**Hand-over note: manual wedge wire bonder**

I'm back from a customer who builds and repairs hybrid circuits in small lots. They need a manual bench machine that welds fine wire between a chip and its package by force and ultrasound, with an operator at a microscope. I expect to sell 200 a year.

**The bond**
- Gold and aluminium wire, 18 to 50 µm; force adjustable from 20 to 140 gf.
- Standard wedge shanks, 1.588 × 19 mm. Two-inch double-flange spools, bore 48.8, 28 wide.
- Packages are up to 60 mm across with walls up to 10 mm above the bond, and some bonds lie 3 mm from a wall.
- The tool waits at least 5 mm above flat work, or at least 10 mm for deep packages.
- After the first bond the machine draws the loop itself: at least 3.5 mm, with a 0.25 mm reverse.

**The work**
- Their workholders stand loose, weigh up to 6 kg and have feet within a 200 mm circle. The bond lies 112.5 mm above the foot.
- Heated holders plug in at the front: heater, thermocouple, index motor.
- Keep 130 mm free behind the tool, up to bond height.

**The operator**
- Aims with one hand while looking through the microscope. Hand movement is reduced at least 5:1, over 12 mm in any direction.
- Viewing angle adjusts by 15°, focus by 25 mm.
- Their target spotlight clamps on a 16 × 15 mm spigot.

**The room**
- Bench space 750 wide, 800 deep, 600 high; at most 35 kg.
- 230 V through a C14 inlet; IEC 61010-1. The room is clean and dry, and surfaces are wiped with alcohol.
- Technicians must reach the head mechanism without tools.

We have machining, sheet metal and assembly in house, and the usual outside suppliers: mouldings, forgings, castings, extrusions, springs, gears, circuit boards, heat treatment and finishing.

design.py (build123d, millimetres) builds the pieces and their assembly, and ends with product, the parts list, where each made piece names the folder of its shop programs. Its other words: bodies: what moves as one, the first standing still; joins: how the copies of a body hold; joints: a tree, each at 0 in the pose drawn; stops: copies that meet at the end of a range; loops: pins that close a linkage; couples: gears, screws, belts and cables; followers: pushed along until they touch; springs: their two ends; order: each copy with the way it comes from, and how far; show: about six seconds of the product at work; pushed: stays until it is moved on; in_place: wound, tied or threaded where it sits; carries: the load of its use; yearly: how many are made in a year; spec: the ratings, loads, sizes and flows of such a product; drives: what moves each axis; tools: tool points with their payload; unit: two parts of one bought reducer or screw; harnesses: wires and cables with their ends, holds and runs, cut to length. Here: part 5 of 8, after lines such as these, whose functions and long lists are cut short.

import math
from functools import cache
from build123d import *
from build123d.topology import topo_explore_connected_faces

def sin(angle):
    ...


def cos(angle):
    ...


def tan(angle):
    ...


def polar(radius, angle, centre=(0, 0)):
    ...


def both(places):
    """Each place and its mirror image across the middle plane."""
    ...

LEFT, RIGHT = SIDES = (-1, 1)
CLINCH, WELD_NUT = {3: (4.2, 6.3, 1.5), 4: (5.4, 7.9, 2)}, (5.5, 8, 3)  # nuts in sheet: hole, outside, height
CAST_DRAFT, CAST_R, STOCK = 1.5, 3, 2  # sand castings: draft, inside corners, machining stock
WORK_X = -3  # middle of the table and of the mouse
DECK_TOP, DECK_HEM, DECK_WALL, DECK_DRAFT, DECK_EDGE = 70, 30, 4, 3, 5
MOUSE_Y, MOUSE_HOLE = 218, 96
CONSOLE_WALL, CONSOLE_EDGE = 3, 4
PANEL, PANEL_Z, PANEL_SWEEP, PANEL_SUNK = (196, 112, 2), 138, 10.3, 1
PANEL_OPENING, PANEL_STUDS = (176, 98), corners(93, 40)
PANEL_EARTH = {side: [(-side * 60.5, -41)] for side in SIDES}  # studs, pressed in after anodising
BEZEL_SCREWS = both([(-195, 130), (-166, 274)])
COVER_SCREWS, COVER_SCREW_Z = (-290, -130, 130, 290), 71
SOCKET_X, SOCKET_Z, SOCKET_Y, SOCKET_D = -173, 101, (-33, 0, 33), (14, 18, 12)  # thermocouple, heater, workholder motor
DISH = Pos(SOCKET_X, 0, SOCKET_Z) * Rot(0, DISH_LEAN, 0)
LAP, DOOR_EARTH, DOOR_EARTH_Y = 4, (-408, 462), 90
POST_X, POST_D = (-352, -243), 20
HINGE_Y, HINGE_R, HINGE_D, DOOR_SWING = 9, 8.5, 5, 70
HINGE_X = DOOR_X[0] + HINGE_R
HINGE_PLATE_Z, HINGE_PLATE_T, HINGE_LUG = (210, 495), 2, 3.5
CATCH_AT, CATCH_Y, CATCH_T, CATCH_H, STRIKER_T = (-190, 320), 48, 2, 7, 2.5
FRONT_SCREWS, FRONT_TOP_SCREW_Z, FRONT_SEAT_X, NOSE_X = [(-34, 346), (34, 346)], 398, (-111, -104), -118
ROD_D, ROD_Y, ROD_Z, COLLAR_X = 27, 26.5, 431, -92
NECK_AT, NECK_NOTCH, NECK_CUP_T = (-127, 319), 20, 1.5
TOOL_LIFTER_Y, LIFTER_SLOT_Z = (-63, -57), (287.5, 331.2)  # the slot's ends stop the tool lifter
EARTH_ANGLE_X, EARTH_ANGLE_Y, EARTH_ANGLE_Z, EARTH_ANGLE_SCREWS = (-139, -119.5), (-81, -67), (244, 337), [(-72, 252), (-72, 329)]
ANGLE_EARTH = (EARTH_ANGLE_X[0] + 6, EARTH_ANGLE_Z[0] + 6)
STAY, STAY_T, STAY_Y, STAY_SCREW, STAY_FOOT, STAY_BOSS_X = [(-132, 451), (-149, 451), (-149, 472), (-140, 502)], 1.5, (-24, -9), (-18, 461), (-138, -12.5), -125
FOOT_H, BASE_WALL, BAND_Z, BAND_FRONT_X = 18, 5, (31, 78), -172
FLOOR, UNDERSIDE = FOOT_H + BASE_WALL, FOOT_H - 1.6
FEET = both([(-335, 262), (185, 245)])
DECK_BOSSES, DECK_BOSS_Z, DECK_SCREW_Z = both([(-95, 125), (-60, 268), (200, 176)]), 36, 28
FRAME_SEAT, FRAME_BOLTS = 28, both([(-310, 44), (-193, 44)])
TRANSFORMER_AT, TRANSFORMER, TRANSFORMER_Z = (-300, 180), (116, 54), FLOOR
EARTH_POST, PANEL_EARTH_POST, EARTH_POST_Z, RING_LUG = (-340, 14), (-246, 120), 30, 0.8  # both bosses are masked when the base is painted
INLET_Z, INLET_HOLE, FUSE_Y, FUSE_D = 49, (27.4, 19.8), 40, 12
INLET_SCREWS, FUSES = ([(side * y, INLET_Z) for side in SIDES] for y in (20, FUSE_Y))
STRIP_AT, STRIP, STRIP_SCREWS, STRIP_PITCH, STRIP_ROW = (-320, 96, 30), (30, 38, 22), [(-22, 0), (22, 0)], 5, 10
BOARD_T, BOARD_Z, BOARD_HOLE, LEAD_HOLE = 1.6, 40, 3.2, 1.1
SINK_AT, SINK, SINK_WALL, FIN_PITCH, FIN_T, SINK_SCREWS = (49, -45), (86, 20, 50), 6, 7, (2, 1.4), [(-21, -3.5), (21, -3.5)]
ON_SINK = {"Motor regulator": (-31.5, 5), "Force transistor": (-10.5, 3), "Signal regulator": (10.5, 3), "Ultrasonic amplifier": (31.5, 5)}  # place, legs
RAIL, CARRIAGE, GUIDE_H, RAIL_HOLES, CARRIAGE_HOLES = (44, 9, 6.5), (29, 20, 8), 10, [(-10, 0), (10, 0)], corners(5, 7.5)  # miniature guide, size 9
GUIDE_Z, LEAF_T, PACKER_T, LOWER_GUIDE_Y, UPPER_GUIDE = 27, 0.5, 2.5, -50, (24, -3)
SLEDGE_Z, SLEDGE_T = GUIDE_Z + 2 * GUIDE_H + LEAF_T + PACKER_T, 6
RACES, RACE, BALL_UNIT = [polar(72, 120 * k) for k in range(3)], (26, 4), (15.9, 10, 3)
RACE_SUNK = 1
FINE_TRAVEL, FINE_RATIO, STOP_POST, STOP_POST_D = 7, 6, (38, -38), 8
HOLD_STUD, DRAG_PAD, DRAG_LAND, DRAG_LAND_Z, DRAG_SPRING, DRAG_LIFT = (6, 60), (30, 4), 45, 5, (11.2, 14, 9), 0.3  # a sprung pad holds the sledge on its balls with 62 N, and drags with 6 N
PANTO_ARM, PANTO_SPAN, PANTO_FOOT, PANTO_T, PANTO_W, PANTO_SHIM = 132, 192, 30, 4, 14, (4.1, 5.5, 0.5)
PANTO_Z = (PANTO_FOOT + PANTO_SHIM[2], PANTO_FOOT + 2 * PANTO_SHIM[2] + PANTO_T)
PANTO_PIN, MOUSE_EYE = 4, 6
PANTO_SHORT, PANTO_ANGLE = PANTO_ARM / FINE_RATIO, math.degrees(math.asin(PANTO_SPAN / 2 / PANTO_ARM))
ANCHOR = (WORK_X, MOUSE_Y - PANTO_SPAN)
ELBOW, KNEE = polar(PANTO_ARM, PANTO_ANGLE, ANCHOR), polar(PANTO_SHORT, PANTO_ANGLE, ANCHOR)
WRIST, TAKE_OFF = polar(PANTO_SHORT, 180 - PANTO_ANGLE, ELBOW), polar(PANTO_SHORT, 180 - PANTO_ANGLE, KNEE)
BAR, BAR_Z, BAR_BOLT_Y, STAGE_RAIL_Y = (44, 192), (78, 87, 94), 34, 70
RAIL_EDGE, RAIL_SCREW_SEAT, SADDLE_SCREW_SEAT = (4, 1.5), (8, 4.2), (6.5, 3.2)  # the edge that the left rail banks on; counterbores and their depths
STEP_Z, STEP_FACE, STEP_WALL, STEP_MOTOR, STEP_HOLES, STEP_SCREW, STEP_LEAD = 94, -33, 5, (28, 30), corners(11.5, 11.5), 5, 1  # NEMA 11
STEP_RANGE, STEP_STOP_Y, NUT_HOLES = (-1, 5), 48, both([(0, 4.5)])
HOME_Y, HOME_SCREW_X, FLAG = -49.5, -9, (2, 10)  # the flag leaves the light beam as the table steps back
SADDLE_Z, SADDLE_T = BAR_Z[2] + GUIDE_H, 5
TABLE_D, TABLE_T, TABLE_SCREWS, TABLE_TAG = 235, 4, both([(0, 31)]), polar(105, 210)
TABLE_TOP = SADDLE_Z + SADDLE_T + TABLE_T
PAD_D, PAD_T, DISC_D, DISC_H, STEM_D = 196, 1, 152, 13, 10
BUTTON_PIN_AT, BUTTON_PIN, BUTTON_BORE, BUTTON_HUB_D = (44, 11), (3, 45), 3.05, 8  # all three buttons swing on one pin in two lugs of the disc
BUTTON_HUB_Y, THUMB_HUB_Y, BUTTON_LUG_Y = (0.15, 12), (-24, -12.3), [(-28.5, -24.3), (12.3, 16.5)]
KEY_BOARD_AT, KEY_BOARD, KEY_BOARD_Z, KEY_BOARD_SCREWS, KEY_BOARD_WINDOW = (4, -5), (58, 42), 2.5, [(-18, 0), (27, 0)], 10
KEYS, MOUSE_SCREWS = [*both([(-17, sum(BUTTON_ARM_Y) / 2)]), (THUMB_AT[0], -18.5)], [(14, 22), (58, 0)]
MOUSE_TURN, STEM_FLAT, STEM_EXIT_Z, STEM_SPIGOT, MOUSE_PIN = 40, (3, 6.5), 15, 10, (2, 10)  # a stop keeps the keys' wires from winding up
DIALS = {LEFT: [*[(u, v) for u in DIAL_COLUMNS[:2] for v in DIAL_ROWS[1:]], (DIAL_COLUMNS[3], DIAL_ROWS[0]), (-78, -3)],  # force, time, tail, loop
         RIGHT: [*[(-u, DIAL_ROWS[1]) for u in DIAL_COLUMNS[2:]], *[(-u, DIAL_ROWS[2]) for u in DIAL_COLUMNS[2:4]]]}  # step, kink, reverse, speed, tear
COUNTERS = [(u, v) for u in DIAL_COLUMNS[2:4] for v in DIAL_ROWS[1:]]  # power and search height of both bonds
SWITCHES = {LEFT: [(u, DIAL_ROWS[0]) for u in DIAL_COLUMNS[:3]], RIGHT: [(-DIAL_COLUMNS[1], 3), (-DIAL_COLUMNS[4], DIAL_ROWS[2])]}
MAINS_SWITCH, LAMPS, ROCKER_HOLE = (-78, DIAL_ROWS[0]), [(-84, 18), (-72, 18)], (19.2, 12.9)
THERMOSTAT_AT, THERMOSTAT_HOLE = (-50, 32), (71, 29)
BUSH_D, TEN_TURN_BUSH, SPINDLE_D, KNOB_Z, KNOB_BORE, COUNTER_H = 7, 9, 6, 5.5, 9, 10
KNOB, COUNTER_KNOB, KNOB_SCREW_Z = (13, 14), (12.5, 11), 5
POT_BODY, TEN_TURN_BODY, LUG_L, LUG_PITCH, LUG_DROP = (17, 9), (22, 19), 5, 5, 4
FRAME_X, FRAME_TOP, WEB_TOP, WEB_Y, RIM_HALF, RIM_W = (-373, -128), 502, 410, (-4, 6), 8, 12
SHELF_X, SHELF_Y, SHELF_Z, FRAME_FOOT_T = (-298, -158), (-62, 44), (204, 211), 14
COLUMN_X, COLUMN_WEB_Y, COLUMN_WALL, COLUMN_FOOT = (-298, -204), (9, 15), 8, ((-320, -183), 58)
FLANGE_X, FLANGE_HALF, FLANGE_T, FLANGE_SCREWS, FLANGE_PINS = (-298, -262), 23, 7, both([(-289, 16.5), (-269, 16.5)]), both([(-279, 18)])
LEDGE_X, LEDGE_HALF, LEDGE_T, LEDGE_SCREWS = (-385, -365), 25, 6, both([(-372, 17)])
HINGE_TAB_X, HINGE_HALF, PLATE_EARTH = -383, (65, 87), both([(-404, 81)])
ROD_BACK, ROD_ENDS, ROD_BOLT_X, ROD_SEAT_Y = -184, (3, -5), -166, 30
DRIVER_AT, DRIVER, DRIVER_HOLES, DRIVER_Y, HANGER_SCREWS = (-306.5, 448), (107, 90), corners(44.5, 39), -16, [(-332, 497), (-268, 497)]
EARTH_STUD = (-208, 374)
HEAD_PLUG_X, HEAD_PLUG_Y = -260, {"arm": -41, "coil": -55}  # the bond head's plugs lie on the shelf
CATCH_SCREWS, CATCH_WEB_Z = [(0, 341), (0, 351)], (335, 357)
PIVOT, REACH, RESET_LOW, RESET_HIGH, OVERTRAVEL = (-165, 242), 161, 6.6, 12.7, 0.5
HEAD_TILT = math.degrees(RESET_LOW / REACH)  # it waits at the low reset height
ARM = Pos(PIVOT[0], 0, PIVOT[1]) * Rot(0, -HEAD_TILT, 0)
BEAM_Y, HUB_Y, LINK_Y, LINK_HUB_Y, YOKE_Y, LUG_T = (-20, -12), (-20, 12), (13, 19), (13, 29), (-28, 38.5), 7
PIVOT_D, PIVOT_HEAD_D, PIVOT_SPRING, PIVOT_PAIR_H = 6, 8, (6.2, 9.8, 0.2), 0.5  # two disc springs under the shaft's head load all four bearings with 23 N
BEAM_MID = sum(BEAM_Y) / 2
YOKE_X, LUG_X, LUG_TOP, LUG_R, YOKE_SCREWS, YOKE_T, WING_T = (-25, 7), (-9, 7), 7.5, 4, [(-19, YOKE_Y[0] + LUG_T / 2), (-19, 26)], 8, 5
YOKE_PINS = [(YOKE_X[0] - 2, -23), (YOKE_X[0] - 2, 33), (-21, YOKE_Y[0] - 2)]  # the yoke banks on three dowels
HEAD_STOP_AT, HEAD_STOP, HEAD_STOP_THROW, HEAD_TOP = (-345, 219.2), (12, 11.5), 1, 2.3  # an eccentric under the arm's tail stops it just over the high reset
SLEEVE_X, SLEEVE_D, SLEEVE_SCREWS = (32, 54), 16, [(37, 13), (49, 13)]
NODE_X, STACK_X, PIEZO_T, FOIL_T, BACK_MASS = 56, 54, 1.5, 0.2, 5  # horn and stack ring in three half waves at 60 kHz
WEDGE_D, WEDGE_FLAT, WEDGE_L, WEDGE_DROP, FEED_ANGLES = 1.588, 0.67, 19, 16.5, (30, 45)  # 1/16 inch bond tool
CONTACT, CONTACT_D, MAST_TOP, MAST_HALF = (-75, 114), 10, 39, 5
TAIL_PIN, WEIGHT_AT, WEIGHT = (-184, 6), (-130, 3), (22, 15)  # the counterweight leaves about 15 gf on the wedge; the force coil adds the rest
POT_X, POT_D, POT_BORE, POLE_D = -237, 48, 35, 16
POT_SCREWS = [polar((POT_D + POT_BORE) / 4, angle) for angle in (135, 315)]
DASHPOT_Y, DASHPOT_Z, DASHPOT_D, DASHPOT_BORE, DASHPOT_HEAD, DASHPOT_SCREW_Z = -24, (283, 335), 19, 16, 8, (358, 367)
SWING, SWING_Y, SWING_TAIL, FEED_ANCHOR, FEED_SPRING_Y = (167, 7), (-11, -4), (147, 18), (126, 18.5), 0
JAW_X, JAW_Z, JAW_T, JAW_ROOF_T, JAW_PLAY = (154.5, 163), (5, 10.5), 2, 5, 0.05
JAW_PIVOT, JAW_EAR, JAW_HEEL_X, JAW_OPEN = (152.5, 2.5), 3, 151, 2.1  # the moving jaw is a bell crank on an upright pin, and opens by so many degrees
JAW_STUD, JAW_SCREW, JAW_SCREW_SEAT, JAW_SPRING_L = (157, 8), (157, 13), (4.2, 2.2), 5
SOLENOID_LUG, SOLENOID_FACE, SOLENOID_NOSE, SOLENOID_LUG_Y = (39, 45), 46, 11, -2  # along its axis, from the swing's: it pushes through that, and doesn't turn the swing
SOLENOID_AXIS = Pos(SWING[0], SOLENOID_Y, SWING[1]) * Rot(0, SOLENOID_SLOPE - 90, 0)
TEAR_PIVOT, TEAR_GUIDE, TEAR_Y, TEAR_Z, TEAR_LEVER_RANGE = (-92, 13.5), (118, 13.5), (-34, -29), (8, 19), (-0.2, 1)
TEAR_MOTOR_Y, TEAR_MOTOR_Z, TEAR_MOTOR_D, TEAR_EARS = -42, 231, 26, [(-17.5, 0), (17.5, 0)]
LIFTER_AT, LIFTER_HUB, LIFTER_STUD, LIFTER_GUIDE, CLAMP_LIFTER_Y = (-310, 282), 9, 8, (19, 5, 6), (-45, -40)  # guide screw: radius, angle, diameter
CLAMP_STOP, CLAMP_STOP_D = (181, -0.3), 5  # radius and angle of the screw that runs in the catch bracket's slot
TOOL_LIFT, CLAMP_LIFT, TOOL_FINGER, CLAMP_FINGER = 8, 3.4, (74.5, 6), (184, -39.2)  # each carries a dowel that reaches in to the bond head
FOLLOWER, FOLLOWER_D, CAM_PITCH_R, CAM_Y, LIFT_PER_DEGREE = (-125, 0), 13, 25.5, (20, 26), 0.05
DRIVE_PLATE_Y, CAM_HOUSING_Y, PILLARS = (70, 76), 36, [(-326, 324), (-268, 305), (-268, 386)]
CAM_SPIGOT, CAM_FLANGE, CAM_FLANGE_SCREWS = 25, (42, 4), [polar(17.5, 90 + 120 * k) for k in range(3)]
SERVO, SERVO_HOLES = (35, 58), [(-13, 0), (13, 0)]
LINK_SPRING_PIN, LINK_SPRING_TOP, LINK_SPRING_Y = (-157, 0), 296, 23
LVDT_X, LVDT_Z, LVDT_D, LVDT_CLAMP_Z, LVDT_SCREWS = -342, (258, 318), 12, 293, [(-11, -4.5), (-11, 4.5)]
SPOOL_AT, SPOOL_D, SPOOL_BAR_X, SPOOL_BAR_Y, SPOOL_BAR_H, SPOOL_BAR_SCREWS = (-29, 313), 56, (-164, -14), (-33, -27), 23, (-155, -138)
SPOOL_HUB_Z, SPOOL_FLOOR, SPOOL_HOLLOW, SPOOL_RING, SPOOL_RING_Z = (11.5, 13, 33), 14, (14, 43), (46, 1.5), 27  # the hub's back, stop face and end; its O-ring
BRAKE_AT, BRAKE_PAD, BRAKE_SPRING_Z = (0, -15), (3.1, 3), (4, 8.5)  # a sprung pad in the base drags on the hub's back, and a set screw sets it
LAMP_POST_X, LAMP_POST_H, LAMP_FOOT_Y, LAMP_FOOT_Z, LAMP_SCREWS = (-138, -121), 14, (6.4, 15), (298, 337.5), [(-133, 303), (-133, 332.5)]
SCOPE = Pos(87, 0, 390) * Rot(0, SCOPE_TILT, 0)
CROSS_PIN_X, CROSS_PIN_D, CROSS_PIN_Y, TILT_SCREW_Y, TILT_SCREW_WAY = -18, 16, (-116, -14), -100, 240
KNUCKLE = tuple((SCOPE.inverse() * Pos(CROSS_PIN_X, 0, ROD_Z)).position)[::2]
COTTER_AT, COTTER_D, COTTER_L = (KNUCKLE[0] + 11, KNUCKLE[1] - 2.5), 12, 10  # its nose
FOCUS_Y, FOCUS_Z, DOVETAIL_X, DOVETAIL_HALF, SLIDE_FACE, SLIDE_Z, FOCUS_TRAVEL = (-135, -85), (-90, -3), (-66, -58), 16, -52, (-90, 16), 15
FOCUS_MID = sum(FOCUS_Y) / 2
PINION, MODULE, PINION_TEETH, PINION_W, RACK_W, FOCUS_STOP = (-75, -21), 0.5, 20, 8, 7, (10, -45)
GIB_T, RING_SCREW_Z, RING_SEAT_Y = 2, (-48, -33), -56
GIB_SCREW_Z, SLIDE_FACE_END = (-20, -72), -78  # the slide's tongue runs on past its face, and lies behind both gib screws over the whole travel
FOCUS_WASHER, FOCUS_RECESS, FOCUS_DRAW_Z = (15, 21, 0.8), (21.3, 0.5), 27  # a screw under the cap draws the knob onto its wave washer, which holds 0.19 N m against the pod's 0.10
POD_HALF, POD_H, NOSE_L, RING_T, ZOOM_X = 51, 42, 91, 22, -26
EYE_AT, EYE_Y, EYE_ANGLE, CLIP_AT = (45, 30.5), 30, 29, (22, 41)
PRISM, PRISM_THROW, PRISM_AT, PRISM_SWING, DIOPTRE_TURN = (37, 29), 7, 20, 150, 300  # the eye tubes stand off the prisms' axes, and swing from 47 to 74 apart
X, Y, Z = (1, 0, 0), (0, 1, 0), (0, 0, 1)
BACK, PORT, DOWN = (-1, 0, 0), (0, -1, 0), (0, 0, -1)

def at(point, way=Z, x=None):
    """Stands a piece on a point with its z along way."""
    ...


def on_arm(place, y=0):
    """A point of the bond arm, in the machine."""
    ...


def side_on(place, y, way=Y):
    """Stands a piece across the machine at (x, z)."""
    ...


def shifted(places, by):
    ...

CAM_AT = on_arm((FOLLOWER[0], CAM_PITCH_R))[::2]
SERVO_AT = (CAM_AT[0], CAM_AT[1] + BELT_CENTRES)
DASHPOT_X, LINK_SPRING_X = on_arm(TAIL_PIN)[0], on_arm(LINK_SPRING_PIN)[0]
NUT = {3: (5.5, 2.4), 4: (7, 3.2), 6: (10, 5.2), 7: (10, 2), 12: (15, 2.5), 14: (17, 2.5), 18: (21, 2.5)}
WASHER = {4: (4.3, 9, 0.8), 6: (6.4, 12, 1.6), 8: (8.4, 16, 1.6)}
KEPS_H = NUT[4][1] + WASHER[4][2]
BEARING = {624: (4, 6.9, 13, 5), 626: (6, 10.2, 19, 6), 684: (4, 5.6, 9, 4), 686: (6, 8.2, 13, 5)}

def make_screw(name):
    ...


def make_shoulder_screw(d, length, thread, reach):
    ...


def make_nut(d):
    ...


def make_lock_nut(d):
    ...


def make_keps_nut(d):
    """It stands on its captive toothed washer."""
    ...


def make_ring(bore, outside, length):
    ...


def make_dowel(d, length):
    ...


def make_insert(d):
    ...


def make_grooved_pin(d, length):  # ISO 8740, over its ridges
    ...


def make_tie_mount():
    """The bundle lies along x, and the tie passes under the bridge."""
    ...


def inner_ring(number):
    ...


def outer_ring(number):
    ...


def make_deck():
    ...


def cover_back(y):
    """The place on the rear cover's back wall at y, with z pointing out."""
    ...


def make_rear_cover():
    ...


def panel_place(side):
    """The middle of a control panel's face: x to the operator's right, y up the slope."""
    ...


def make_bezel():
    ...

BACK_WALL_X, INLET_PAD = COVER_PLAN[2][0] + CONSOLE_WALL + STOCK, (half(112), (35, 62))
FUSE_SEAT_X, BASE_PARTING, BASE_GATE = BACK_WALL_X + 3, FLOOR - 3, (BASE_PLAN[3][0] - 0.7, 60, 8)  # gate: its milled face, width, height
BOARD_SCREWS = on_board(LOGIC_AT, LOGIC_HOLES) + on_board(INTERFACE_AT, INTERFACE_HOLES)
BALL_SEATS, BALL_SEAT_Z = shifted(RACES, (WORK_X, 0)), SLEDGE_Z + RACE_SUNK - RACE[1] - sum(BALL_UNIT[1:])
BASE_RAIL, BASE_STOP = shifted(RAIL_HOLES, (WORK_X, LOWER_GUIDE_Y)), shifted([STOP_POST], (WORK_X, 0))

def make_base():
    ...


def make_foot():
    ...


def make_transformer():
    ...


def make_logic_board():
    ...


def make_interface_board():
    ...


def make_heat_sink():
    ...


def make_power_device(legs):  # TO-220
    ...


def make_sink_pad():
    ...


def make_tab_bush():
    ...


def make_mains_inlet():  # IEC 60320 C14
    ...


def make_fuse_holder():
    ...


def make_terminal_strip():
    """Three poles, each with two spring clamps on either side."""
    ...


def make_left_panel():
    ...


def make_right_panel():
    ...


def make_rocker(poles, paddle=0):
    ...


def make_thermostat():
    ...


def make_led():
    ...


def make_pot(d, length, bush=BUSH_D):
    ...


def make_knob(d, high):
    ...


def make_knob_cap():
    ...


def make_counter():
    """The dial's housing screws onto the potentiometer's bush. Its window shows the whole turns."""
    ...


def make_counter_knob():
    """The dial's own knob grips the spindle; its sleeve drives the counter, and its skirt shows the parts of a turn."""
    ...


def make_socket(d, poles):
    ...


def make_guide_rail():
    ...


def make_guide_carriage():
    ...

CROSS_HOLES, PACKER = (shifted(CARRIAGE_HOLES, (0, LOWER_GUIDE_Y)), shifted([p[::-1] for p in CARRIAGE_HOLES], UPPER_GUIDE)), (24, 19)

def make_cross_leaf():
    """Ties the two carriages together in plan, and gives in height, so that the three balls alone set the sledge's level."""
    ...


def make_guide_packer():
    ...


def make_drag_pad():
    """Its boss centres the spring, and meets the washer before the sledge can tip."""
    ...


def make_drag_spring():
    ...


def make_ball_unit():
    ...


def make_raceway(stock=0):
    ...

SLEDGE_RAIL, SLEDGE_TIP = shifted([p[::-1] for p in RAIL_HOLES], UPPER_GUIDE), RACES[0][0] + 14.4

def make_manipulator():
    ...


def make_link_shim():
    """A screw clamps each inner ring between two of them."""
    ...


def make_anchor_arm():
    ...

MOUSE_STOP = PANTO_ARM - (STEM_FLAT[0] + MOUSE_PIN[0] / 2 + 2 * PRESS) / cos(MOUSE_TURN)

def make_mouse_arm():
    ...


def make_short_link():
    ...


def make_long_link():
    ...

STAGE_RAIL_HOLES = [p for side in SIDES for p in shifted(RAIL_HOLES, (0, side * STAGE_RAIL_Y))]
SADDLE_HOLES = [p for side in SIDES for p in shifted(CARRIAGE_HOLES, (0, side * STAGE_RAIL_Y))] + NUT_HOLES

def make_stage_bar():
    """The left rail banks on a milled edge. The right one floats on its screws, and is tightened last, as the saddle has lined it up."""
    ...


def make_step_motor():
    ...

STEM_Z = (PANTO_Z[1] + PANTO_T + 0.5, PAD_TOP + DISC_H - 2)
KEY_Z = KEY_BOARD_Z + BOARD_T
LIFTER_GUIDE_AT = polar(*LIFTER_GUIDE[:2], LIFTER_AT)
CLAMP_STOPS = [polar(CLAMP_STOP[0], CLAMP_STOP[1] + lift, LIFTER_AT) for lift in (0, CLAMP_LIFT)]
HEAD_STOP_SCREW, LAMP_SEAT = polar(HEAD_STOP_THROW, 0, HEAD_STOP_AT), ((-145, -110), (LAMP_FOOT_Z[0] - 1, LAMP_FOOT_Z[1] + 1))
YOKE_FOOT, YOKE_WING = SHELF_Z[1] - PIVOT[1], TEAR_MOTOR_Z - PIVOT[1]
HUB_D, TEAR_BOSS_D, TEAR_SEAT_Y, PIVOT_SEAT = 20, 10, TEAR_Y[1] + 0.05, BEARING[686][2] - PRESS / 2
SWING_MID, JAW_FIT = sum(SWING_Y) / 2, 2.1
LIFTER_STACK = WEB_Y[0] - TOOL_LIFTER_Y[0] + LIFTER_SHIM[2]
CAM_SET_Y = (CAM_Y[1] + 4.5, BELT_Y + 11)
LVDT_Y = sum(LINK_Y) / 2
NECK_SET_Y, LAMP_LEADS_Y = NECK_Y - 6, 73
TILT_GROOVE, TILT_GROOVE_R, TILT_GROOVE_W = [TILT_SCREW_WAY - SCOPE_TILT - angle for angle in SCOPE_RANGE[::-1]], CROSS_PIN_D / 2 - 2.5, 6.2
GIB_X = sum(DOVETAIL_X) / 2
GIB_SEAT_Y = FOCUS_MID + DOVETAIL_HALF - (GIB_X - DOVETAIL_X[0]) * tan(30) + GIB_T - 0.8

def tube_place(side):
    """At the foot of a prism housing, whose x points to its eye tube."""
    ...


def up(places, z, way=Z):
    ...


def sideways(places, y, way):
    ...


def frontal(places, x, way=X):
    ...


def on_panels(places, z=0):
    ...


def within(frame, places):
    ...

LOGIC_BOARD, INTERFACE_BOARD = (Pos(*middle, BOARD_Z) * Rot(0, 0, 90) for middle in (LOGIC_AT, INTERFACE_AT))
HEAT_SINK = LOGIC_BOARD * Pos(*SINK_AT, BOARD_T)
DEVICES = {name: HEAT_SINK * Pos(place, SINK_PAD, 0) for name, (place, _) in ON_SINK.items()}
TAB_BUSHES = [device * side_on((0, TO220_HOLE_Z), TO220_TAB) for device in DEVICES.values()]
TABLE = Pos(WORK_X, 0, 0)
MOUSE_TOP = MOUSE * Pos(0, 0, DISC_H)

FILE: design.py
MOUSE_ARM = Pos(*ELBOW, PANTO_Z[1]) * Rot(0, 0, 180 - PANTO_ANGLE)
STEM = Pos(WORK_X, MOUSE_Y, STEM_Z[0]) * Rot(0, 0, -PANTO_ANGLE)
STEM_EXIT = STEM * side_on((0, STEM_EXIT_Z), -STEM_D / 2, PORT)
LAMP_EXIT = at((LAMP_POST_X[0], LAMP_LEADS_Y, NECK_AT[1]), BACK)
INLET, FUSE_PLACES = at((BACK_WALL_X, 0, INLET_Z), BACK, PORT), frontal(FUSES, BACK_WALL_X, BACK)
POWER_SWITCH, THERMOSTAT = panel_place(LEFT) * Pos(MAINS_SWITCH) * Rot(0, 0, 90), panel_place(RIGHT) * Pos(THERMOSTAT_AT)
FRONT_SOCKETS = within(DISH, frontal([(y, 0) for y in SOCKET_Y], 0))
EARTH_TAG = TABLE * at((*TABLE_TAG, TABLE_TOP - TABLE_T), DOWN, (*TABLE_TAG, 0))
STUD_LUGS = [EARTH_POST_Z + k * RING_LUG + KEPS_H * bool(k) for k in range(5)]  # the inlet's lug has a nut of its own; three more lie over it
YOKE = Pos(PIVOT[0], 0, PIVOT[1])
CLAMP = ARM * Pos(SWING[0], 0, SWING[1])
CLAMP_SOLENOID = ARM * SOLENOID_AXIS * Pos(0, 0, SOLENOID_FACE)
LIFTERS = Pos(LIFTER_AT[0], 0, LIFTER_AT[1])
CAM = Pos(CAM_AT[0], 0, CAM_AT[1])
POT = Pos(POT_X, BEAM_MID, SHELF_Z[0])
FOCUS_KNOB_AT = SCOPE * side_on(PINION, FOCUS_Y[0] + FOCUS_RECESS[1] - FOCUS_WASHER[2], PORT)
GUIDES = within(TABLE, [Pos(0, LOWER_GUIDE_Y, GUIDE_Z), at((*UPPER_GUIDE, SLEDGE_Z), DOWN, Y), *up(both([(0, STAGE_RAIL_Y)]), BAR_Z[2])])
KNOBS, COUNTER_KNOBS = on_panels(DIALS, KNOB_Z), on_panels({LEFT: COUNTERS}, COUNTER_H + 0.5)
KEY_PLACES = within(MOUSE_TOP, up(KEYS, KEY_Z))
PIVOT_BEARINGS = [side_on(PIVOT, y) for ys in (HUB_Y, LINK_HUB_Y) for y in (ys[0], ys[1] - BEARING[686][3])]
CLAMP_BEARINGS = [CLAMP * side_on((0, 0), y) for y in (BEAM_Y[0], BEAM_MID)]
CAM_BEARINGS = [side_on(CAM_AT, y) for y in (CAM_HOUSING_Y, DRIVE_PLATE_Y[1] - BEARING[626][3])]
STACK = [STACK_X - k * (PIEZO_T + FOIL_T) for k in range(5)]
ELECTRODES = [ARM * at((x + FOIL_T, 0, 0), BACK) * Rot(0, 0, 45 + 90 * k) for k, x in enumerate(STACK[1:])]
PRISMS = [SCOPE * tube_place(side) for side in SIDES]
EYES = [prism * Pos(PRISM_THROW, 0, PRISM[1]) * Rot(0, 0, side * (90 + PRISM_AT)) for side, prism in zip(SIDES, PRISMS)]
CLIPS = within(SCOPE, up(both([CLIP_AT]), -RING_T - 1))
SOCKET_NUTS = within(DISH, frontal([(y, 0) for y in SOCKET_Y], -CONSOLE_WALL, BACK))
DOORS = [(1, LEFT, "Left"), (2, RIGHT, "Right")]
PANTO_BEARINGS = [Pos(*place, PANTO_Z[level]) for place, level in ((ANCHOR, 0), (KNEE, 1), (ELBOW, 1), (WRIST, 1), (TAKE_OFF, 0), (TAKE_OFF, 1))]
DRAG_SEAT = SLEDGE_Z + DRAG_LAND_Z + DRAG_PAD[1]
HOLD_WASHER, HOLD_WASHER_Z, TOOTHED_WASHER = (6.4, 18, 1.6), DRAG_SEAT + DRAG_SPRING[2], (4.3, 8, 0.8)
SPOOL_HOLDER = side_on(SPOOL_AT, SPOOL_BAR_Y[1])
BRAKE_SPRING = [SPOOL_HOLDER * Pos(*BRAKE_AT, z) for z in BRAKE_SPRING_Z]
SPOOL_BEARINGS = [SPOOL_HOLDER * Pos(0, 0, z) for z in (SPOOL_HUB_Z[0], SPOOL_HUB_Z[2] - BEARING[684][3])]
COTTER = SCOPE * Pos(COTTER_AT[0], TILT_SCREW_Y, COTTER_AT[1] - COTTER_L)


def on_slope(x, height, ball):
    """Height of a ball's middle at x, over (or under) a face of the tilted arm."""
    return PIVOT[1] + (x - PIVOT[0]) * tan(HEAD_TILT) + (height + ball) / cos(HEAD_TILT)


def hooked(a, b, pin):
    """The ends of a spring between two pins."""
    a, b = Vector(a), Vector(b)
    way = (b - a).normalized()
    return a + way * pin / 2, b - way * pin / 2


def spring_place(ends):
    return at(ends[0], tuple((ends[1] - ends[0]).normalized()), Y)


LINK_SPRING = hooked(on_arm(LINK_SPRING_PIN, LINK_SPRING_Y), (LINK_SPRING_X, LINK_SPRING_Y, LINK_SPRING_TOP), 3)
FEED_SPRING = hooked(on_arm(FEED_ANCHOR, FEED_SPRING_Y), on_arm(SWING_TAIL, FEED_SPRING_Y), 2)


def make_link_spring():
    return make_ring(4.8, 6, (LINK_SPRING[1] - LINK_SPRING[0]).length)


def make_feed_spring():
    return make_ring(2.5, 3, (FEED_SPRING[1] - FEED_SPRING[0]).length)


def make_jaw_spring():
    return make_ring(2.5, 3.2, JAW_SPRING_L)

def on_column(way, y, z, along=Z):
    """On its drafted back or front."""
    off = y - sum(COLUMN_WEB_Y) / 2
    face = COLUMN_X[1] if way == X else COLUMN_X[0] - 1
    normal = Vector(way[0] * cos(CAST_DRAFT), math.copysign(sin(CAST_DRAFT), off), 0)
    return at((face - way[0] * abs(off) * tan(CAST_DRAFT), y, z), tuple(normal), tuple(Vector(along) - normal * normal.dot(Vector(along))))


def behind_panel(side, place, depth=PANEL[2]):
    return panel_place(side) * at((*place, -depth), DOWN)


PANEL_TIES = {  # rows of mounts between the controls, from where the bundle comes in
    LEFT: [[(u, -8.5) for u in (60.5, 25.5, -9.5, -52)], [(u, 24.5) for u in (60.5, 25.5, -9.5, -52)]],
    RIGHT: [[(u, -8.5) for u in (-25.5, 9.5, 44.5)]],
}
LEDGE_Z, SILL_Z = BAND_Z[0] + BASE_WALL + 1, WEB_TOP + RIM_HALF * tan(CAST_DRAFT)
MOUNTS = {
    **{f"mains {k}": ("Base", at(point, Z, along), 6) for k, (point, along) in enumerate([((-356, -115, FLOOR), Y), ((-356, -225, FLOOR), Y), ((-315, -303, LEDGE_Z), X), ((-245, -305, LEDGE_Z), X)], 1)},
    "mains 5": ("Base", Pos(BAND_FRONT_X - BASE_WALL + 0.5, -303, BAND_Z[1]) * Rot(0, CAST_DRAFT, 0) * at((0, 0, -22), BACK, Z), 6),
    **{f"link {k}": ("Base", at((*point, FLOOR), Z, along), 5) for k, (point, along) in enumerate([((-160, -135), Y), ((-160, -5), Y), ((-185, 106), X)], 1)},
    "table floor": ("Base", at((-108, 30, FLOOR), Z, Y), 5),
    "table lane": ("Base", at((-195, 85, FLOOR)), 5),
    "earth lane": ("Base", at((-265, 80, FLOOR)), 3),
    "mouse floor": ("Base", at((-108, 218, FLOOR)), 3),
    "sledge": ("Manipulator", at((-40, -45, SLEDGE_Z + SLEDGE_T + 0.5)), 5),
    "transformer": ("Transformer", at((*polar(29, -25, TRANSFORMER_AT), TRANSFORMER_Z + TRANSFORMER[1]), Z, Y), 4),
    **{f"{name} {k}": ("Bezel", DISH * at((-CONSOLE_WALL, y, z - SOCKET_Z), BACK), d) for name, z, d, ys in (("pedestal", 145, 6, (-49, 49)), ("sense", 172, 3, (-10, 49)), ("earth", 127, 3, (-49, 49))) for k, y in enumerate(ys, 1)},
    **{f"{name.lower()} {i}{k}": (f"{name} panel", behind_panel(side, place), 4) for _, side, name in DOORS for i, row in enumerate(PANEL_TIES[side], 1) for k, place in enumerate(row, 1)},
    "heater lane": ("Column", on_column(X, 34, 78, Y), 6),
    "supply lane": ("Column", on_column(BACK, 20, 76, Y), 4),
    "column left": ("Column", on_column(BACK, -52, 170), 3),
    "column middle": ("Column", on_column(BACK, -20, 120, Y), 9),
    "column low": ("Column", on_column(BACK, 35, 115), 7),
    "column right": ("Column", on_column(BACK, 30, 175), 12),
    "shelf clip": ("Column", at((-290, -47, SHELF_Z[1])), 4),
    **{f"shelf {name}": ("Column", at((-237, y, SHELF_Z[1])), 2) for name, y in HEAD_PLUG_Y.items()},
    "shelf front": ("Column", Pos(-206, -53, SHELF_Z[1]) * Rot(0, 0, -30), 4),
    "shelf middle": ("Column", at((-205, -14, SHELF_Z[1]), Z, Y), 2),
    **{f"post {k}": ("Frame", at((FRAME_X[0], 0, z), BACK, Z), d) for k, (z, d) in enumerate(((282, 12), (380, 10)), 1)},
    **{f"sill {k}": ("Frame", at((x, 0, SILL_Z)), 6) for k, x in enumerate((-325, -218), 1)},
    "bracket": ("Catch bracket", at((-158, CATCH_Y, 346), Y, Z), 2),
}
BRACKET_NUTS = [side_on(CATCH_AT, side * (CATCH_Y - CATCH_T), (0, -side, 0)) for side in SIDES] + frontal(FRONT_SCREWS, NOSE_X, BACK)
# Shoulder screws, set screws and the threads of the bond arm and the Z drive go in with thread locker.
SCREWS = {
    "Foot screw": ("ISO4762 M5x16", up(FEET, FOOT_H - 6, DOWN)),
    "Deck screw": ("ISO7045 M4x16", up(DECK_BOSSES, DECK_SCREW_Z, DOWN)),
    "Bezel screw": ("ISO7045 M4x16", up(BEZEL_SCREWS, DECK_TOP + CONSOLE_WALL)),
    "Cover screw": ("ISO7045 M4x10", [cover_back(y) for y in COVER_SCREWS]),
    "Transformer bolt": ("ISO4762 M6x50", up([TRANSFORMER_AT], TRANSFORMER_Z + TRANSFORMER[1])),
    "Board screw": ("ISO7045 M3x8", up(BOARD_SCREWS, BOARD_Z + BOARD_T)),
    "Sink screw": ("ISO7045 M3x8", within(HEAT_SINK, up(SINK_SCREWS, -BOARD_T, DOWN))),
    "Tab screw": ("ISO7045 M3x8", [bush * Pos(0, 0, 1) for bush in TAB_BUSHES]),
    "Inlet screw": ("ISO7045 M3x8", frontal(INLET_SCREWS, BACK_WALL_X - 3, BACK)),
    "Panel earth screw": ("ISO7045 M4x8", up([PANEL_EARTH_POST], EARTH_POST_Z + TOOTHED_WASHER[2])),
    "Strip screw": ("ISO7045 M3x10", within(Pos(STRIP_AT), up(STRIP_SCREWS, 4))),
    "Dial set screw": ("ISO4026 M3x3", [knob * side_on((0, KNOB_SCREW_Z), SPINDLE_D / 2 + 3) for knob in KNOBS + COUNTER_KNOBS]),
    "Lower rail screw": ("ISO4762 M4x14", up(BASE_RAIL, FOOT_H, DOWN)),
    "Lower carriage screw": ("ISO7045 M3x4", within(TABLE, up(CROSS_HOLES[0], GUIDE_Z + GUIDE_H + LEAF_T))),
    "Upper carriage screw": ("ISO7045 M3x6", within(TABLE, up(CROSS_HOLES[1], GUIDE_Z + GUIDE_H, DOWN))),
    "Upper rail screw": ("ISO10642 M4x10", within(TABLE, up(SLEDGE_RAIL, SLEDGE_Z + DRAG_LAND_Z))),
    "Link screw": ("ISO4762 M4x10", [place * Pos(0, 0, PANTO_T + PANTO_SHIM[2]) for place in PANTO_BEARINGS[:4]]),
    "Step motor screw": ("ISO4762 M2.5x8", within(TABLE, frontal(shifted(STEP_HOLES, (0, STEP_Z)), STEP_FACE + STEP_WALL))),
    "Stage rail screw": ("ISO4762 M4x8", within(TABLE, up(STAGE_RAIL_HOLES, BAR_Z[1] + RAIL_SCREW_SEAT[1], DOWN))),
    "Stage bar screw": ("ISO4762 M5x20", within(TABLE, up(both([(0, BAR_BOLT_Y)]), BAR_Z[0] + 10))),
    "Saddle screw": ("ISO4762 M3x5", within(TABLE, up(SADDLE_HOLES, SADDLE_Z + SADDLE_T - SADDLE_SCREW_SEAT[1]))),
    "Table screw": ("ISO10642 M5x10", within(TABLE, up(TABLE_SCREWS, TABLE_TOP))),
    "Mouse screw": ("ISO7045 M3x8", within(MOUSE_TOP, up(MOUSE_SCREWS, -3, DOWN))),
    "Mouse board screw": ("ISO7045 M3x6", within(MOUSE_TOP, up(KEY_BOARD_SCREWS, KEY_Z))),
    "Frame bolt": ("ISO4762 M8x25", up(FRAME_BOLTS, FOOT_H, DOWN)),
    "Lower hinge screw": ("ISO4762 M4x8", up(LEDGE_SCREWS, HINGE_PLATE_Z[0] + HINGE_PLATE_T)),
    "Upper hinge screw": ("ISO4762 M4x8", up(LEDGE_SCREWS, HINGE_PLATE_Z[1] + HINGE_PLATE_T)),
    "Post stud": ("ISO4026 M5x16", up([(x, 0) for x in POST_X], FRAME_TOP + 8)),
    "Hanger screw": ("ISO7045 M3x8", sideways(HANGER_SCREWS, -RIM_HALF - 1.5, PORT)),
    "Driver screw": ("ISO7045 M3x6", sideways(shifted(DRIVER_HOLES, DRIVER_AT), DRIVER_Y - BOARD_T, PORT)),
    "Earth screw": ("ISO7045 M4x16", sideways([EARTH_STUD], WEB_Y[0] - WASHER[4][2], PORT)),
    "Bracket screw": ("ISO4762 M4x10", frontal(CATCH_SCREWS, NOSE_X + 2)),
    "Magnet screw": ("ISO4762 M4x8", [side_on(CATCH_AT, side * (CATCH_Y + 2.5), (0, side, 0)) for side in SIDES]),
    "Striker screw": ("ISO10642 M4x12", [side_on(CATCH_AT, side * (CATCH_Y + CATCH_H), (0, -side, 0)) for side in SIDES]),
    "Angle screw": ("ISO7045 M3x6", frontal(EARTH_ANGLE_SCREWS, EARTH_ANGLE_X[1] - 1.5, BACK)),
    "Angle earth screw": ("ISO7045 M3x6", sideways([ANGLE_EARTH], EARTH_ANGLE_Y[0], PORT)),
    "Front screw": ("ISO7045 M4x10", frontal(FRONT_SCREWS, FRONT_SEAT_X[0])),
    "Front top screw": ("ISO4762 M6x25", frontal([(0, FRONT_TOP_SCREW_Z)], FRONT_SEAT_X[1] + WASHER[6][2])),
    "Yoke screw": ("ISO4762 M4x16", [YOKE * Pos(*YOKE_SCREWS[1], YOKE_FOOT + YOKE_T)]),
    "Long yoke screw": ("ISO4762 M4x30", [YOKE * Pos(*YOKE_SCREWS[0], YOKE_WING)]),
    "Head stop screw": ("ISO4762 M4x20", [side_on(HEAD_STOP_SCREW, -RIM_HALF - HEAD_STOP[1], PORT)]),
    "Shaft set screw": ("ISO4026 M3x4", [YOKE * Pos(0, y - side * LUG_T / 2, d / 2 + 4) for side, y, d in zip(SIDES, YOKE_Y, (PIVOT_D, PIVOT_HEAD_D))]),
    "Stack bolt": ("ISO4762 M4x18", [ARM * at((STACK[-1] - BACK_MASS, 0, 0), BACK)]),
    "Sleeve screw": ("ISO4762 M3x14", within(ARM, up(SLEEVE_SCREWS, 7))),
    "Tool screw": ("ISO4026 M2x2", [ARM * at((REACH + WEDGE_FLAT + 2, 0, 0), X)]),
    "Swing set screw": ("ISO4026 M2x3", [CLAMP * at((5, SWING_MID, 0), X)]),
    "Jaw screw": ("ISO4762 M2x10", [ARM * side_on(JAW_SCREW, SWING_Y[0] + JAW_SCREW_SEAT[1], PORT)]),
    "Weight screw": ("ISO4762 M4x25", [ARM * side_on(WEIGHT_AT, BEAM_Y[0] - WEIGHT[1], PORT)]),
    "Pot screw": ("ISO4762 M3x14", within(POT, up(POT_SCREWS, SHELF_Z[1] - SHELF_Z[0]))),
    "Dashpot screw": ("ISO4762 M4x18", sideways([(DASHPOT_X, z) for z in DASHPOT_SCREW_Z], WEB_Y[0] - 10, PORT)),
    "Tear motor screw": ("ISO7045 M3x6", up(shifted(TEAR_EARS, (PIVOT[0], TEAR_MOTOR_Y)), TEAR_MOTOR_Z + 1)),
    "Follower screw": ("ISO4762 M4x12", [ARM * side_on(FOLLOWER, CAM_Y[0] + BEARING[624][3])]),
    "Cam set screw": ("ISO4026 M3x5", [CAM * Pos(0, y, 7.5) for y in CAM_SET_Y]),
    "Cam housing screw": ("ISO4762 M3x10", sideways(shifted(CAM_FLANGE_SCREWS, CAM_AT), DRIVE_PLATE_Y[0] - CAM_FLANGE[1], PORT)),
    "Pulley set screw": ("ISO4026 M3x4", [Pos(SERVO_AT[0], CAM_SET_Y[1], SERVO_AT[1] + 6)]),
    "Servo screw": ("ISO4762 M3x10", sideways(shifted(SERVO_HOLES, SERVO_AT), DRIVE_PLATE_Y[1], Y)),
    "Pillar screw": ("ISO4762 M5x80", sideways(PILLARS, DRIVE_PLATE_Y[1], Y)),
    "Sensor screw": ("ISO4762 M3x30", sideways(shifted(LVDT_SCREWS, (LVDT_X, LVDT_CLAMP_Z)), LVDT_Y + 11, Y)),
    "Sensor set screw": ("ISO4026 M3x4", [side_on((LVDT_X, LVDT_CLAMP_Z), LVDT_Y + LVDT_D / 2 + 4)]),
    "Spool bar screw": ("ISO4762 M5x35", sideways([(x, SPOOL_AT[1]) for x in SPOOL_BAR_SCREWS], SPOOL_BAR_Y[0], PORT)),
    "Spool screw": ("ISO4762 M4x10", [side_on(SPOOL_AT, SPOOL_BAR_Y[0] + 2, PORT)]),
    "Brake screw": ("ISO4026 M4x4", [SPOOL_HOLDER * at((*BRAKE_AT, 0), DOWN)]),
    "Lamp post screw": ("ISO4762 M5x16", sideways(LAMP_SCREWS, LAMP_FOOT_Y[1], Y)),
    "Neck set screw": ("ISO4026 M4x6", frontal([(NECK_SET_Y, NECK_AT[1])], NECK_AT[0] - 10, BACK)),
    "Rod bolt": ("ISO4762 M8x30", [side_on((ROD_BOLT_X, ROD_Z), side * (ROD_SEAT_Y + WASHER[8][2]), (0, side, 0)) for side in SIDES]),
    "Cross pin screw": ("ISO4026 M6x12", [at((CROSS_PIN_X + 19, -ROD_Y, ROD_Z), X)]),
    "Tilt screw": ("ISO4026 M6x10", [SCOPE * side_on(KNUCKLE, TILT_SCREW_Y) * Rot(0, 0, -TILT_SCREW_WAY) * Rot(0, 90, 0) * Pos(0, 0, TILT_GROOVE_R + 10.2)]),
    "Cotter screw": ("ISO4762 M5x20", [COTTER * Rot(180, 0, 0)]),
    "Gib screw": ("ISO4026 M3x10", within(SCOPE, sideways([(GIB_X, z) for z in GIB_SCREW_Z], GIB_SEAT_Y + 10, Y))),
    "Focus stop screw": ("ISO4026 M3x20", [SCOPE * at((DOVETAIL_X[0] - 17.5, FOCUS_MID - FOCUS_STOP[0], FOCUS_STOP[1]), BACK)]),
    "Knob set screw": ("ISO4026 M3x8", [FOCUS_KNOB_AT * at((10.5, 0, 6), X)]),
    "Knob draw screw": ("ISO4762 M3x12", [FOCUS_KNOB_AT * Pos(0, 0, FOCUS_DRAW_Z)]),
    "Ring arm screw": ("ISO4762 M4x16", within(SCOPE, frontal([(FOCUS_MID, z) for z in RING_SCREW_Z], SLIDE_FACE + 9))),
    "Clip screw": ("ISO7045 M3x6", [clip * Rot(180, 0, 0) for clip in CLIPS]),
    "Terminal screw": ("ISO7045 M3x5", [ARM * side_on(CONTACT, LINK_Y[0] - 43, PORT)]),
    "Door earth screw": ("ISO7045 M3x5", [side_on(DOOR_EARTH, side * DOOR_EARTH_Y, (0, -side, 0)) for side in SIDES]),
    "Plate earth screw": ("ISO7045 M3x5", up(PLATE_EARTH, HINGE_PLATE_Z[1] + HINGE_PLATE_T)),
    "Stay screw": ("ISO7045 M3x30", frontal([STAY_SCREW], STAY[1][0], BACK)),
    "Stay foot screw": ("ISO7045 M3x6", up([STAY_FOOT], STAY[0][1] + STAY_T)),
    "Flange screw": ("ISO4762 M5x16", up(FLANGE_SCREWS, SHELF_Z[1] + FLANGE_T)),
    "Home screw": ("ISO7045 M3x8", within(TABLE, up([(HOME_SCREW_X, HOME_Y)], BAR_Z[2] + 2))),
}
DOWELS = {  # diameter, length, places, and the piece that they are pressed into
    "Stop post": (STOP_POST_D, 32, [TABLE * Pos(*STOP_POST, FLOOR + 1)], "Base"),
    "Flange pin": (4, 14, up(FLANGE_PINS, SHELF_Z[1] - 8), "Column"),
    "Yoke pin": (4, 14, up(shifted(YOKE_PINS, (PIVOT[0], 0)), SHELF_Z[1] - 8), "Column"),
    "Take off pin": (PANTO_PIN, 26, [Pos(*TAKE_OFF, PANTO_FOOT)], "Manipulator"),
    "Step stop pin": (4, 20, [TABLE * Pos(0, STEP_STOP_Y, BAR_Z[1] + 1)], "Stage bar"),
    "Hinge peg": (4, 6, up(both([(HINGE_X, HINGE_Y)]), HINGE_PLATE_Z[0]), "Lower hinge plate"),
    "Dashpot pin": (3, 16, [ARM * side_on(TAIL_PIN, BEAM_Y[1], PORT)], "Bond arm"),
    "Tool finger": (4, 50, [LIFTERS * side_on(TOOL_FINGER, TOOL_LIFTER_Y[0])], "Tool lifter"),
    "Clamp finger": (3, 16, [LIFTERS * side_on(CLAMP_FINGER, CLAMP_LIFTER_Y[0])], "Clamp lifter"),
    "Button pin": (*BUTTON_PIN, [MOUSE_TOP * side_on(BUTTON_PIN_AT, BUTTON_LUG_Y[0][0])], "Mouse disc"),
}
INSERTS = {  # thread, and the places in each piece
    "Deck insert": (4, {"Deck": up(DECK_BOSSES, DECK_BOSS_Z, DOWN)}),
    "Striker insert": (4, {f"{name} door": [side_on(CATCH_AT, side * (CATCH_Y + CATCH_H + STRIKER_T), (0, -side, 0))] for _, side, name in DOORS}),
    "Door insert": (3, {f"{name} door": [side_on(DOOR_EARTH, side * DOOR_EARTH_Y, (0, -side, 0))] for _, side, name in DOORS}),
    "Cover insert": (3, {"Front cover": frontal(EARTH_ANGLE_SCREWS, EARTH_ANGLE_X[1], BACK) + frontal([STAY_SCREW], STAY_BOSS_X, BACK)}),
    "Mouse insert": (3, {"Mouse shell": within(MOUSE_TOP, up(MOUSE_SCREWS, 0, DOWN)), "Mouse disc": within(MOUSE_TOP, up(KEY_BOARD_SCREWS, KEY_BOARD_Z))}),
}
HEADED_PINS = {"Spring post": (3, 30, "Frame"), "Link spring pin": (3, 13, "Height link"), "Feed spring pin": (2, 10, "Bond arm"), "Clamp tail pin": (2, 36, "Clamp swing")}
SHOULDER_SCREWS = {  # shoulder, its length, thread, its length
    "Hinge pin": ((HINGE_D, 10, 4, 5), up(both([(HINGE_X, HINGE_Y)]), HINGE_PLATE_Z[1] + HINGE_PLATE_T + WELD_NUT[2])),
    "Tear pivot": ((4, 5.1, 3, 6), [ARM * side_on(TEAR_PIVOT, TEAR_Y[1] + 0.05, PORT)]),
    "Tear guide screw": ((4, 5.1, 3, 6), [ARM * side_on(TEAR_GUIDE, TEAR_SEAT_Y, PORT)]),
    "Jaw pivot": ((3, JAW_ROOF_T + 2 * JAW_PLAY, 2, 4), [ARM * Pos(*JAW_PIVOT, JAW_Z[1])]),
    "Lifter stud": ((LIFTER_STUD, LIFTER_STACK, 6, 10), [side_on(LIFTER_AT, WEB_Y[0], PORT)]),
    "Lifter guide screw": ((LIFTER_GUIDE[2], LIFTER_STACK, 5, 8), [side_on(LIFTER_GUIDE_AT, WEB_Y[0], PORT)]),
    "Lifter stop screw": ((CLAMP_STOP_D, 4, 4, 5), [side_on(CLAMP_STOPS[0], CLAMP_LIFTER_Y[0], PORT)]),
}


def screws(name):
    size, places = SCREWS[name]
    return [place * make_screw(size) for place in places]


def dowels(name):
    d, length, places, _ = DOWELS[name]
    return [place * make_dowel(d, length) for place in places]


def inserts(name):
    d, hosts = INSERTS[name]
    return [place * make_insert(d) for places in hosts.values() for place in places]


def power_device(name):
    return DEVICES[name] * make_power_device(ON_SINK[name][1])


def shoulder_screws(name):
    sizes, places = SHOULDER_SCREWS[name]
    return [place * make_shoulder_screw(*sizes) for place in places]


if __name__ == "__main__":
    assembly = Compound(children=[
        Pos() * make_base(),  # Base-1
        *[p * make_foot() for p in up(FEET, 0)],  # Foot
        Pos() * make_deck(),  # Deck-1
        *inserts("Deck insert"),  # Deck insert
        Pos(*EARTH_POST, EARTH_POST_Z + 16.5) * make_screw("ROD M4x25"),  # Earth stud-1
        *[Pos(*EARTH_POST, z) * make_keps_nut(4) for z in (STUD_LUGS[0] + RING_LUG, STUD_LUGS[-1])],  # Earth nut
        Pos() * make_rear_cover(),  # Rear cover-1
        Pos() * make_bezel(),  # Bezel-1
        Pos(*TRANSFORMER_AT, TRANSFORMER_Z) * make_transformer(),  # Transformer-1
        LOGIC_BOARD * make_logic_board(),  # Logic board-1

        HEAT_SINK * make_heat_sink(),  # Heat sink-1
        power_device("Motor regulator"),  # Motor regulator-1
        power_device("Force transistor"),  # Force transistor-1
        power_device("Signal regulator"),  # Signal regulator-1
        power_device("Ultrasonic amplifier"),  # Ultrasonic amplifier-1
        *[p * make_sink_pad() for p in DEVICES.values()],  # Thermal pad
        *[p * make_tab_bush() for p in TAB_BUSHES],  # Tab bush
        INTERFACE_BOARD * make_interface_board(),  # Interface board-1
        INLET * make_mains_inlet(),  # Mains inlet-1
        *[p * make_fuse_holder() for p in FUSE_PLACES],  # Fuse holder
        Pos(STRIP_AT) * make_terminal_strip(),  # Terminal strip-1
        *[p * make_tie_mount() for _, p, _ in MOUNTS.values()],  # Tie mount
        *[at((FUSE_SEAT_X, side * FUSE_Y, INLET_Z), X) * make_nut(FUSE_D) for side in SIDES],  # Fuse nut
        panel_place(LEFT) * make_left_panel(),  # Left panel-1
        panel_place(RIGHT) * make_right_panel(),  # Right panel-1
        *[p * Rot(180, 0, 0) * make_ring(0, 3, 10) for p in on_panels({side: PANEL_STUDS for side in SIDES})],  # Panel stud
        *[p * make_nut(3) for p in on_panels({side: PANEL_STUDS for side in SIDES}, -PANEL[2] - CONSOLE_WALL - NUT[3][1])],  # Panel nut
        *[p * Rot(180, 0, 0) * make_ring(0, 4, 10) for p in on_panels(PANEL_EARTH)],  # Panel earth stud
        *[p * make_pot(*POT_BODY) for p in on_panels(DIALS)],  # Potentiometer
        *[p * make_dowel(SPINDLE_D, KNOB_Z + KNOB_BORE + 8) for p in on_panels(DIALS, -8)],  # Spindle
        *[p * make_nut(BUSH_D) for p in on_panels(DIALS)],  # Bush nut
        *[p * make_pot(*TEN_TURN_BODY, TEN_TURN_BUSH) for p in on_panels({LEFT: COUNTERS})],  # Ten turn potentiometer
        *[p * make_dowel(SPINDLE_D, COUNTER_H + KNOB_BORE + 8.5) for p in on_panels({LEFT: COUNTERS}, -8)],  # Ten turn spindle
        *[p * make_counter() for p in on_panels({LEFT: COUNTERS})],  # Turns counter
        *[p * make_counter_knob() for p in COUNTER_KNOBS],  # Counter knob
        *[p * make_knob(*KNOB) for p in KNOBS],  # Knob
        *[p * Pos(0, 0, KNOB[1]) * make_knob_cap() for p in KNOBS],  # Knob cap
        *[p * make_rocker(1, 11) for p in on_panels(SWITCHES)],  # Rocker switch
        POWER_SWITCH * make_rocker(2),  # Mains switch-1
        *[p * make_led() for p in on_panels({LEFT: LAMPS}, -PANEL[2] - 1)],  # Bond lamp
        THERMOSTAT * make_thermostat(),  # Temperature controller-1
        FRONT_SOCKETS[0] * make_socket(SOCKET_D[0], 2),  # Thermocouple socket-1
        FRONT_SOCKETS[1] * make_socket(SOCKET_D[1], 3),  # Heater socket-1
        FRONT_SOCKETS[2] * make_socket(SOCKET_D[2], 4),  # Motor socket-1
        SOCKET_NUTS[0] * make_nut(SOCKET_D[0]),  # Left socket nut-1
        SOCKET_NUTS[1] * make_nut(SOCKET_D[1]),  # Middle socket nut-1
        SOCKET_NUTS[2] * make_nut(SOCKET_D[2]),  # Right socket nut-1

        *[TABLE * p * make_ball_unit() for p in up(RACES, BALL_SEAT_Z)],  # Ball unit
        *[TABLE * p * make_raceway() for p in up(RACES, SLEDGE_Z + RACE_SUNK - RACE[1])],  # Raceway
        *[p * make_guide_rail() for p in GUIDES],  # Guide rail
        *[p * make_guide_carriage() for p in GUIDES],  # Guide carriage
        TABLE * Pos(0, 0, GUIDE_Z + GUIDE_H) * make_cross_leaf(),  # Cross leaf-1
        TABLE * Pos(0, 0, GUIDE_Z + GUIDE_H + LEAF_T) * make_guide_packer(),  # Guide packer-1
        TABLE * Pos(0, 0, SLEDGE_Z) * make_manipulator(),  # Manipulator-1
        TABLE * Pos(0, 0, UNDERSIDE + HOLD_STUD[1] + 0.4) * make_screw("ROD M6x60"),  # Hold down stud-1
        TABLE * Pos(0, 0, FLOOR) * make_nut(6),  # Stud nut-1
        TABLE * Pos(0, 0, SLEDGE_Z + DRAG_LAND_Z) * make_drag_pad(),  # Drag pad-1
        TABLE * Pos(0, 0, DRAG_SEAT) * make_drag_spring(),  # Drag spring-1
        TABLE * Pos(0, 0, HOLD_WASHER_Z) * make_ring(*HOLD_WASHER),  # Hold down washer-1
        TABLE * Pos(0, 0, HOLD_WASHER_Z + HOLD_WASHER[2]) * make_lock_nut(6),  # Hold down nut-1
        Pos(*ANCHOR, PANTO_Z[0]) * Rot(0, 0, PANTO_ANGLE) * make_anchor_arm(),  # Anchor arm-1
        MOUSE_ARM * make_mouse_arm(),  # Mouse arm-1
        MOUSE_ARM * Pos(MOUSE_STOP, 0, 0) * make_grooved_pin(*MOUSE_PIN),  # Mouse stop pin-1
        Pos(*KNEE, PANTO_Z[1]) * Rot(0, 0, 180 - PANTO_ANGLE) * make_short_link(),  # Short link-1
        Pos(*TAKE_OFF, PANTO_Z[0]) * Rot(0, 0, PANTO_ANGLE) * make_long_link(),  # Long link-1
        *[p * inner_ring(684) for p in PANTO_BEARINGS],  # Link inner ring
        *[p * outer_ring(684) for p in PANTO_BEARINGS],  # Link outer ring
        *[p * Pos(0, 0, z) * make_link_shim() for z in (-PANTO_SHIM[2], PANTO_T) for p in PANTO_BEARINGS[:4]],  # Link shim
        TABLE * Pos(0, 0, BAR_Z[0]) * make_stage_bar(),  # Stage bar-1
        TABLE * at((STEP_FACE, 0, STEP_Z), X) * make_step_motor(),  # Step motor-1
        TABLE * at((STEP_FACE - 20, 0, STEP_Z), X) * make_dowel(STEP_SCREW, 70),  # Lead screw-1
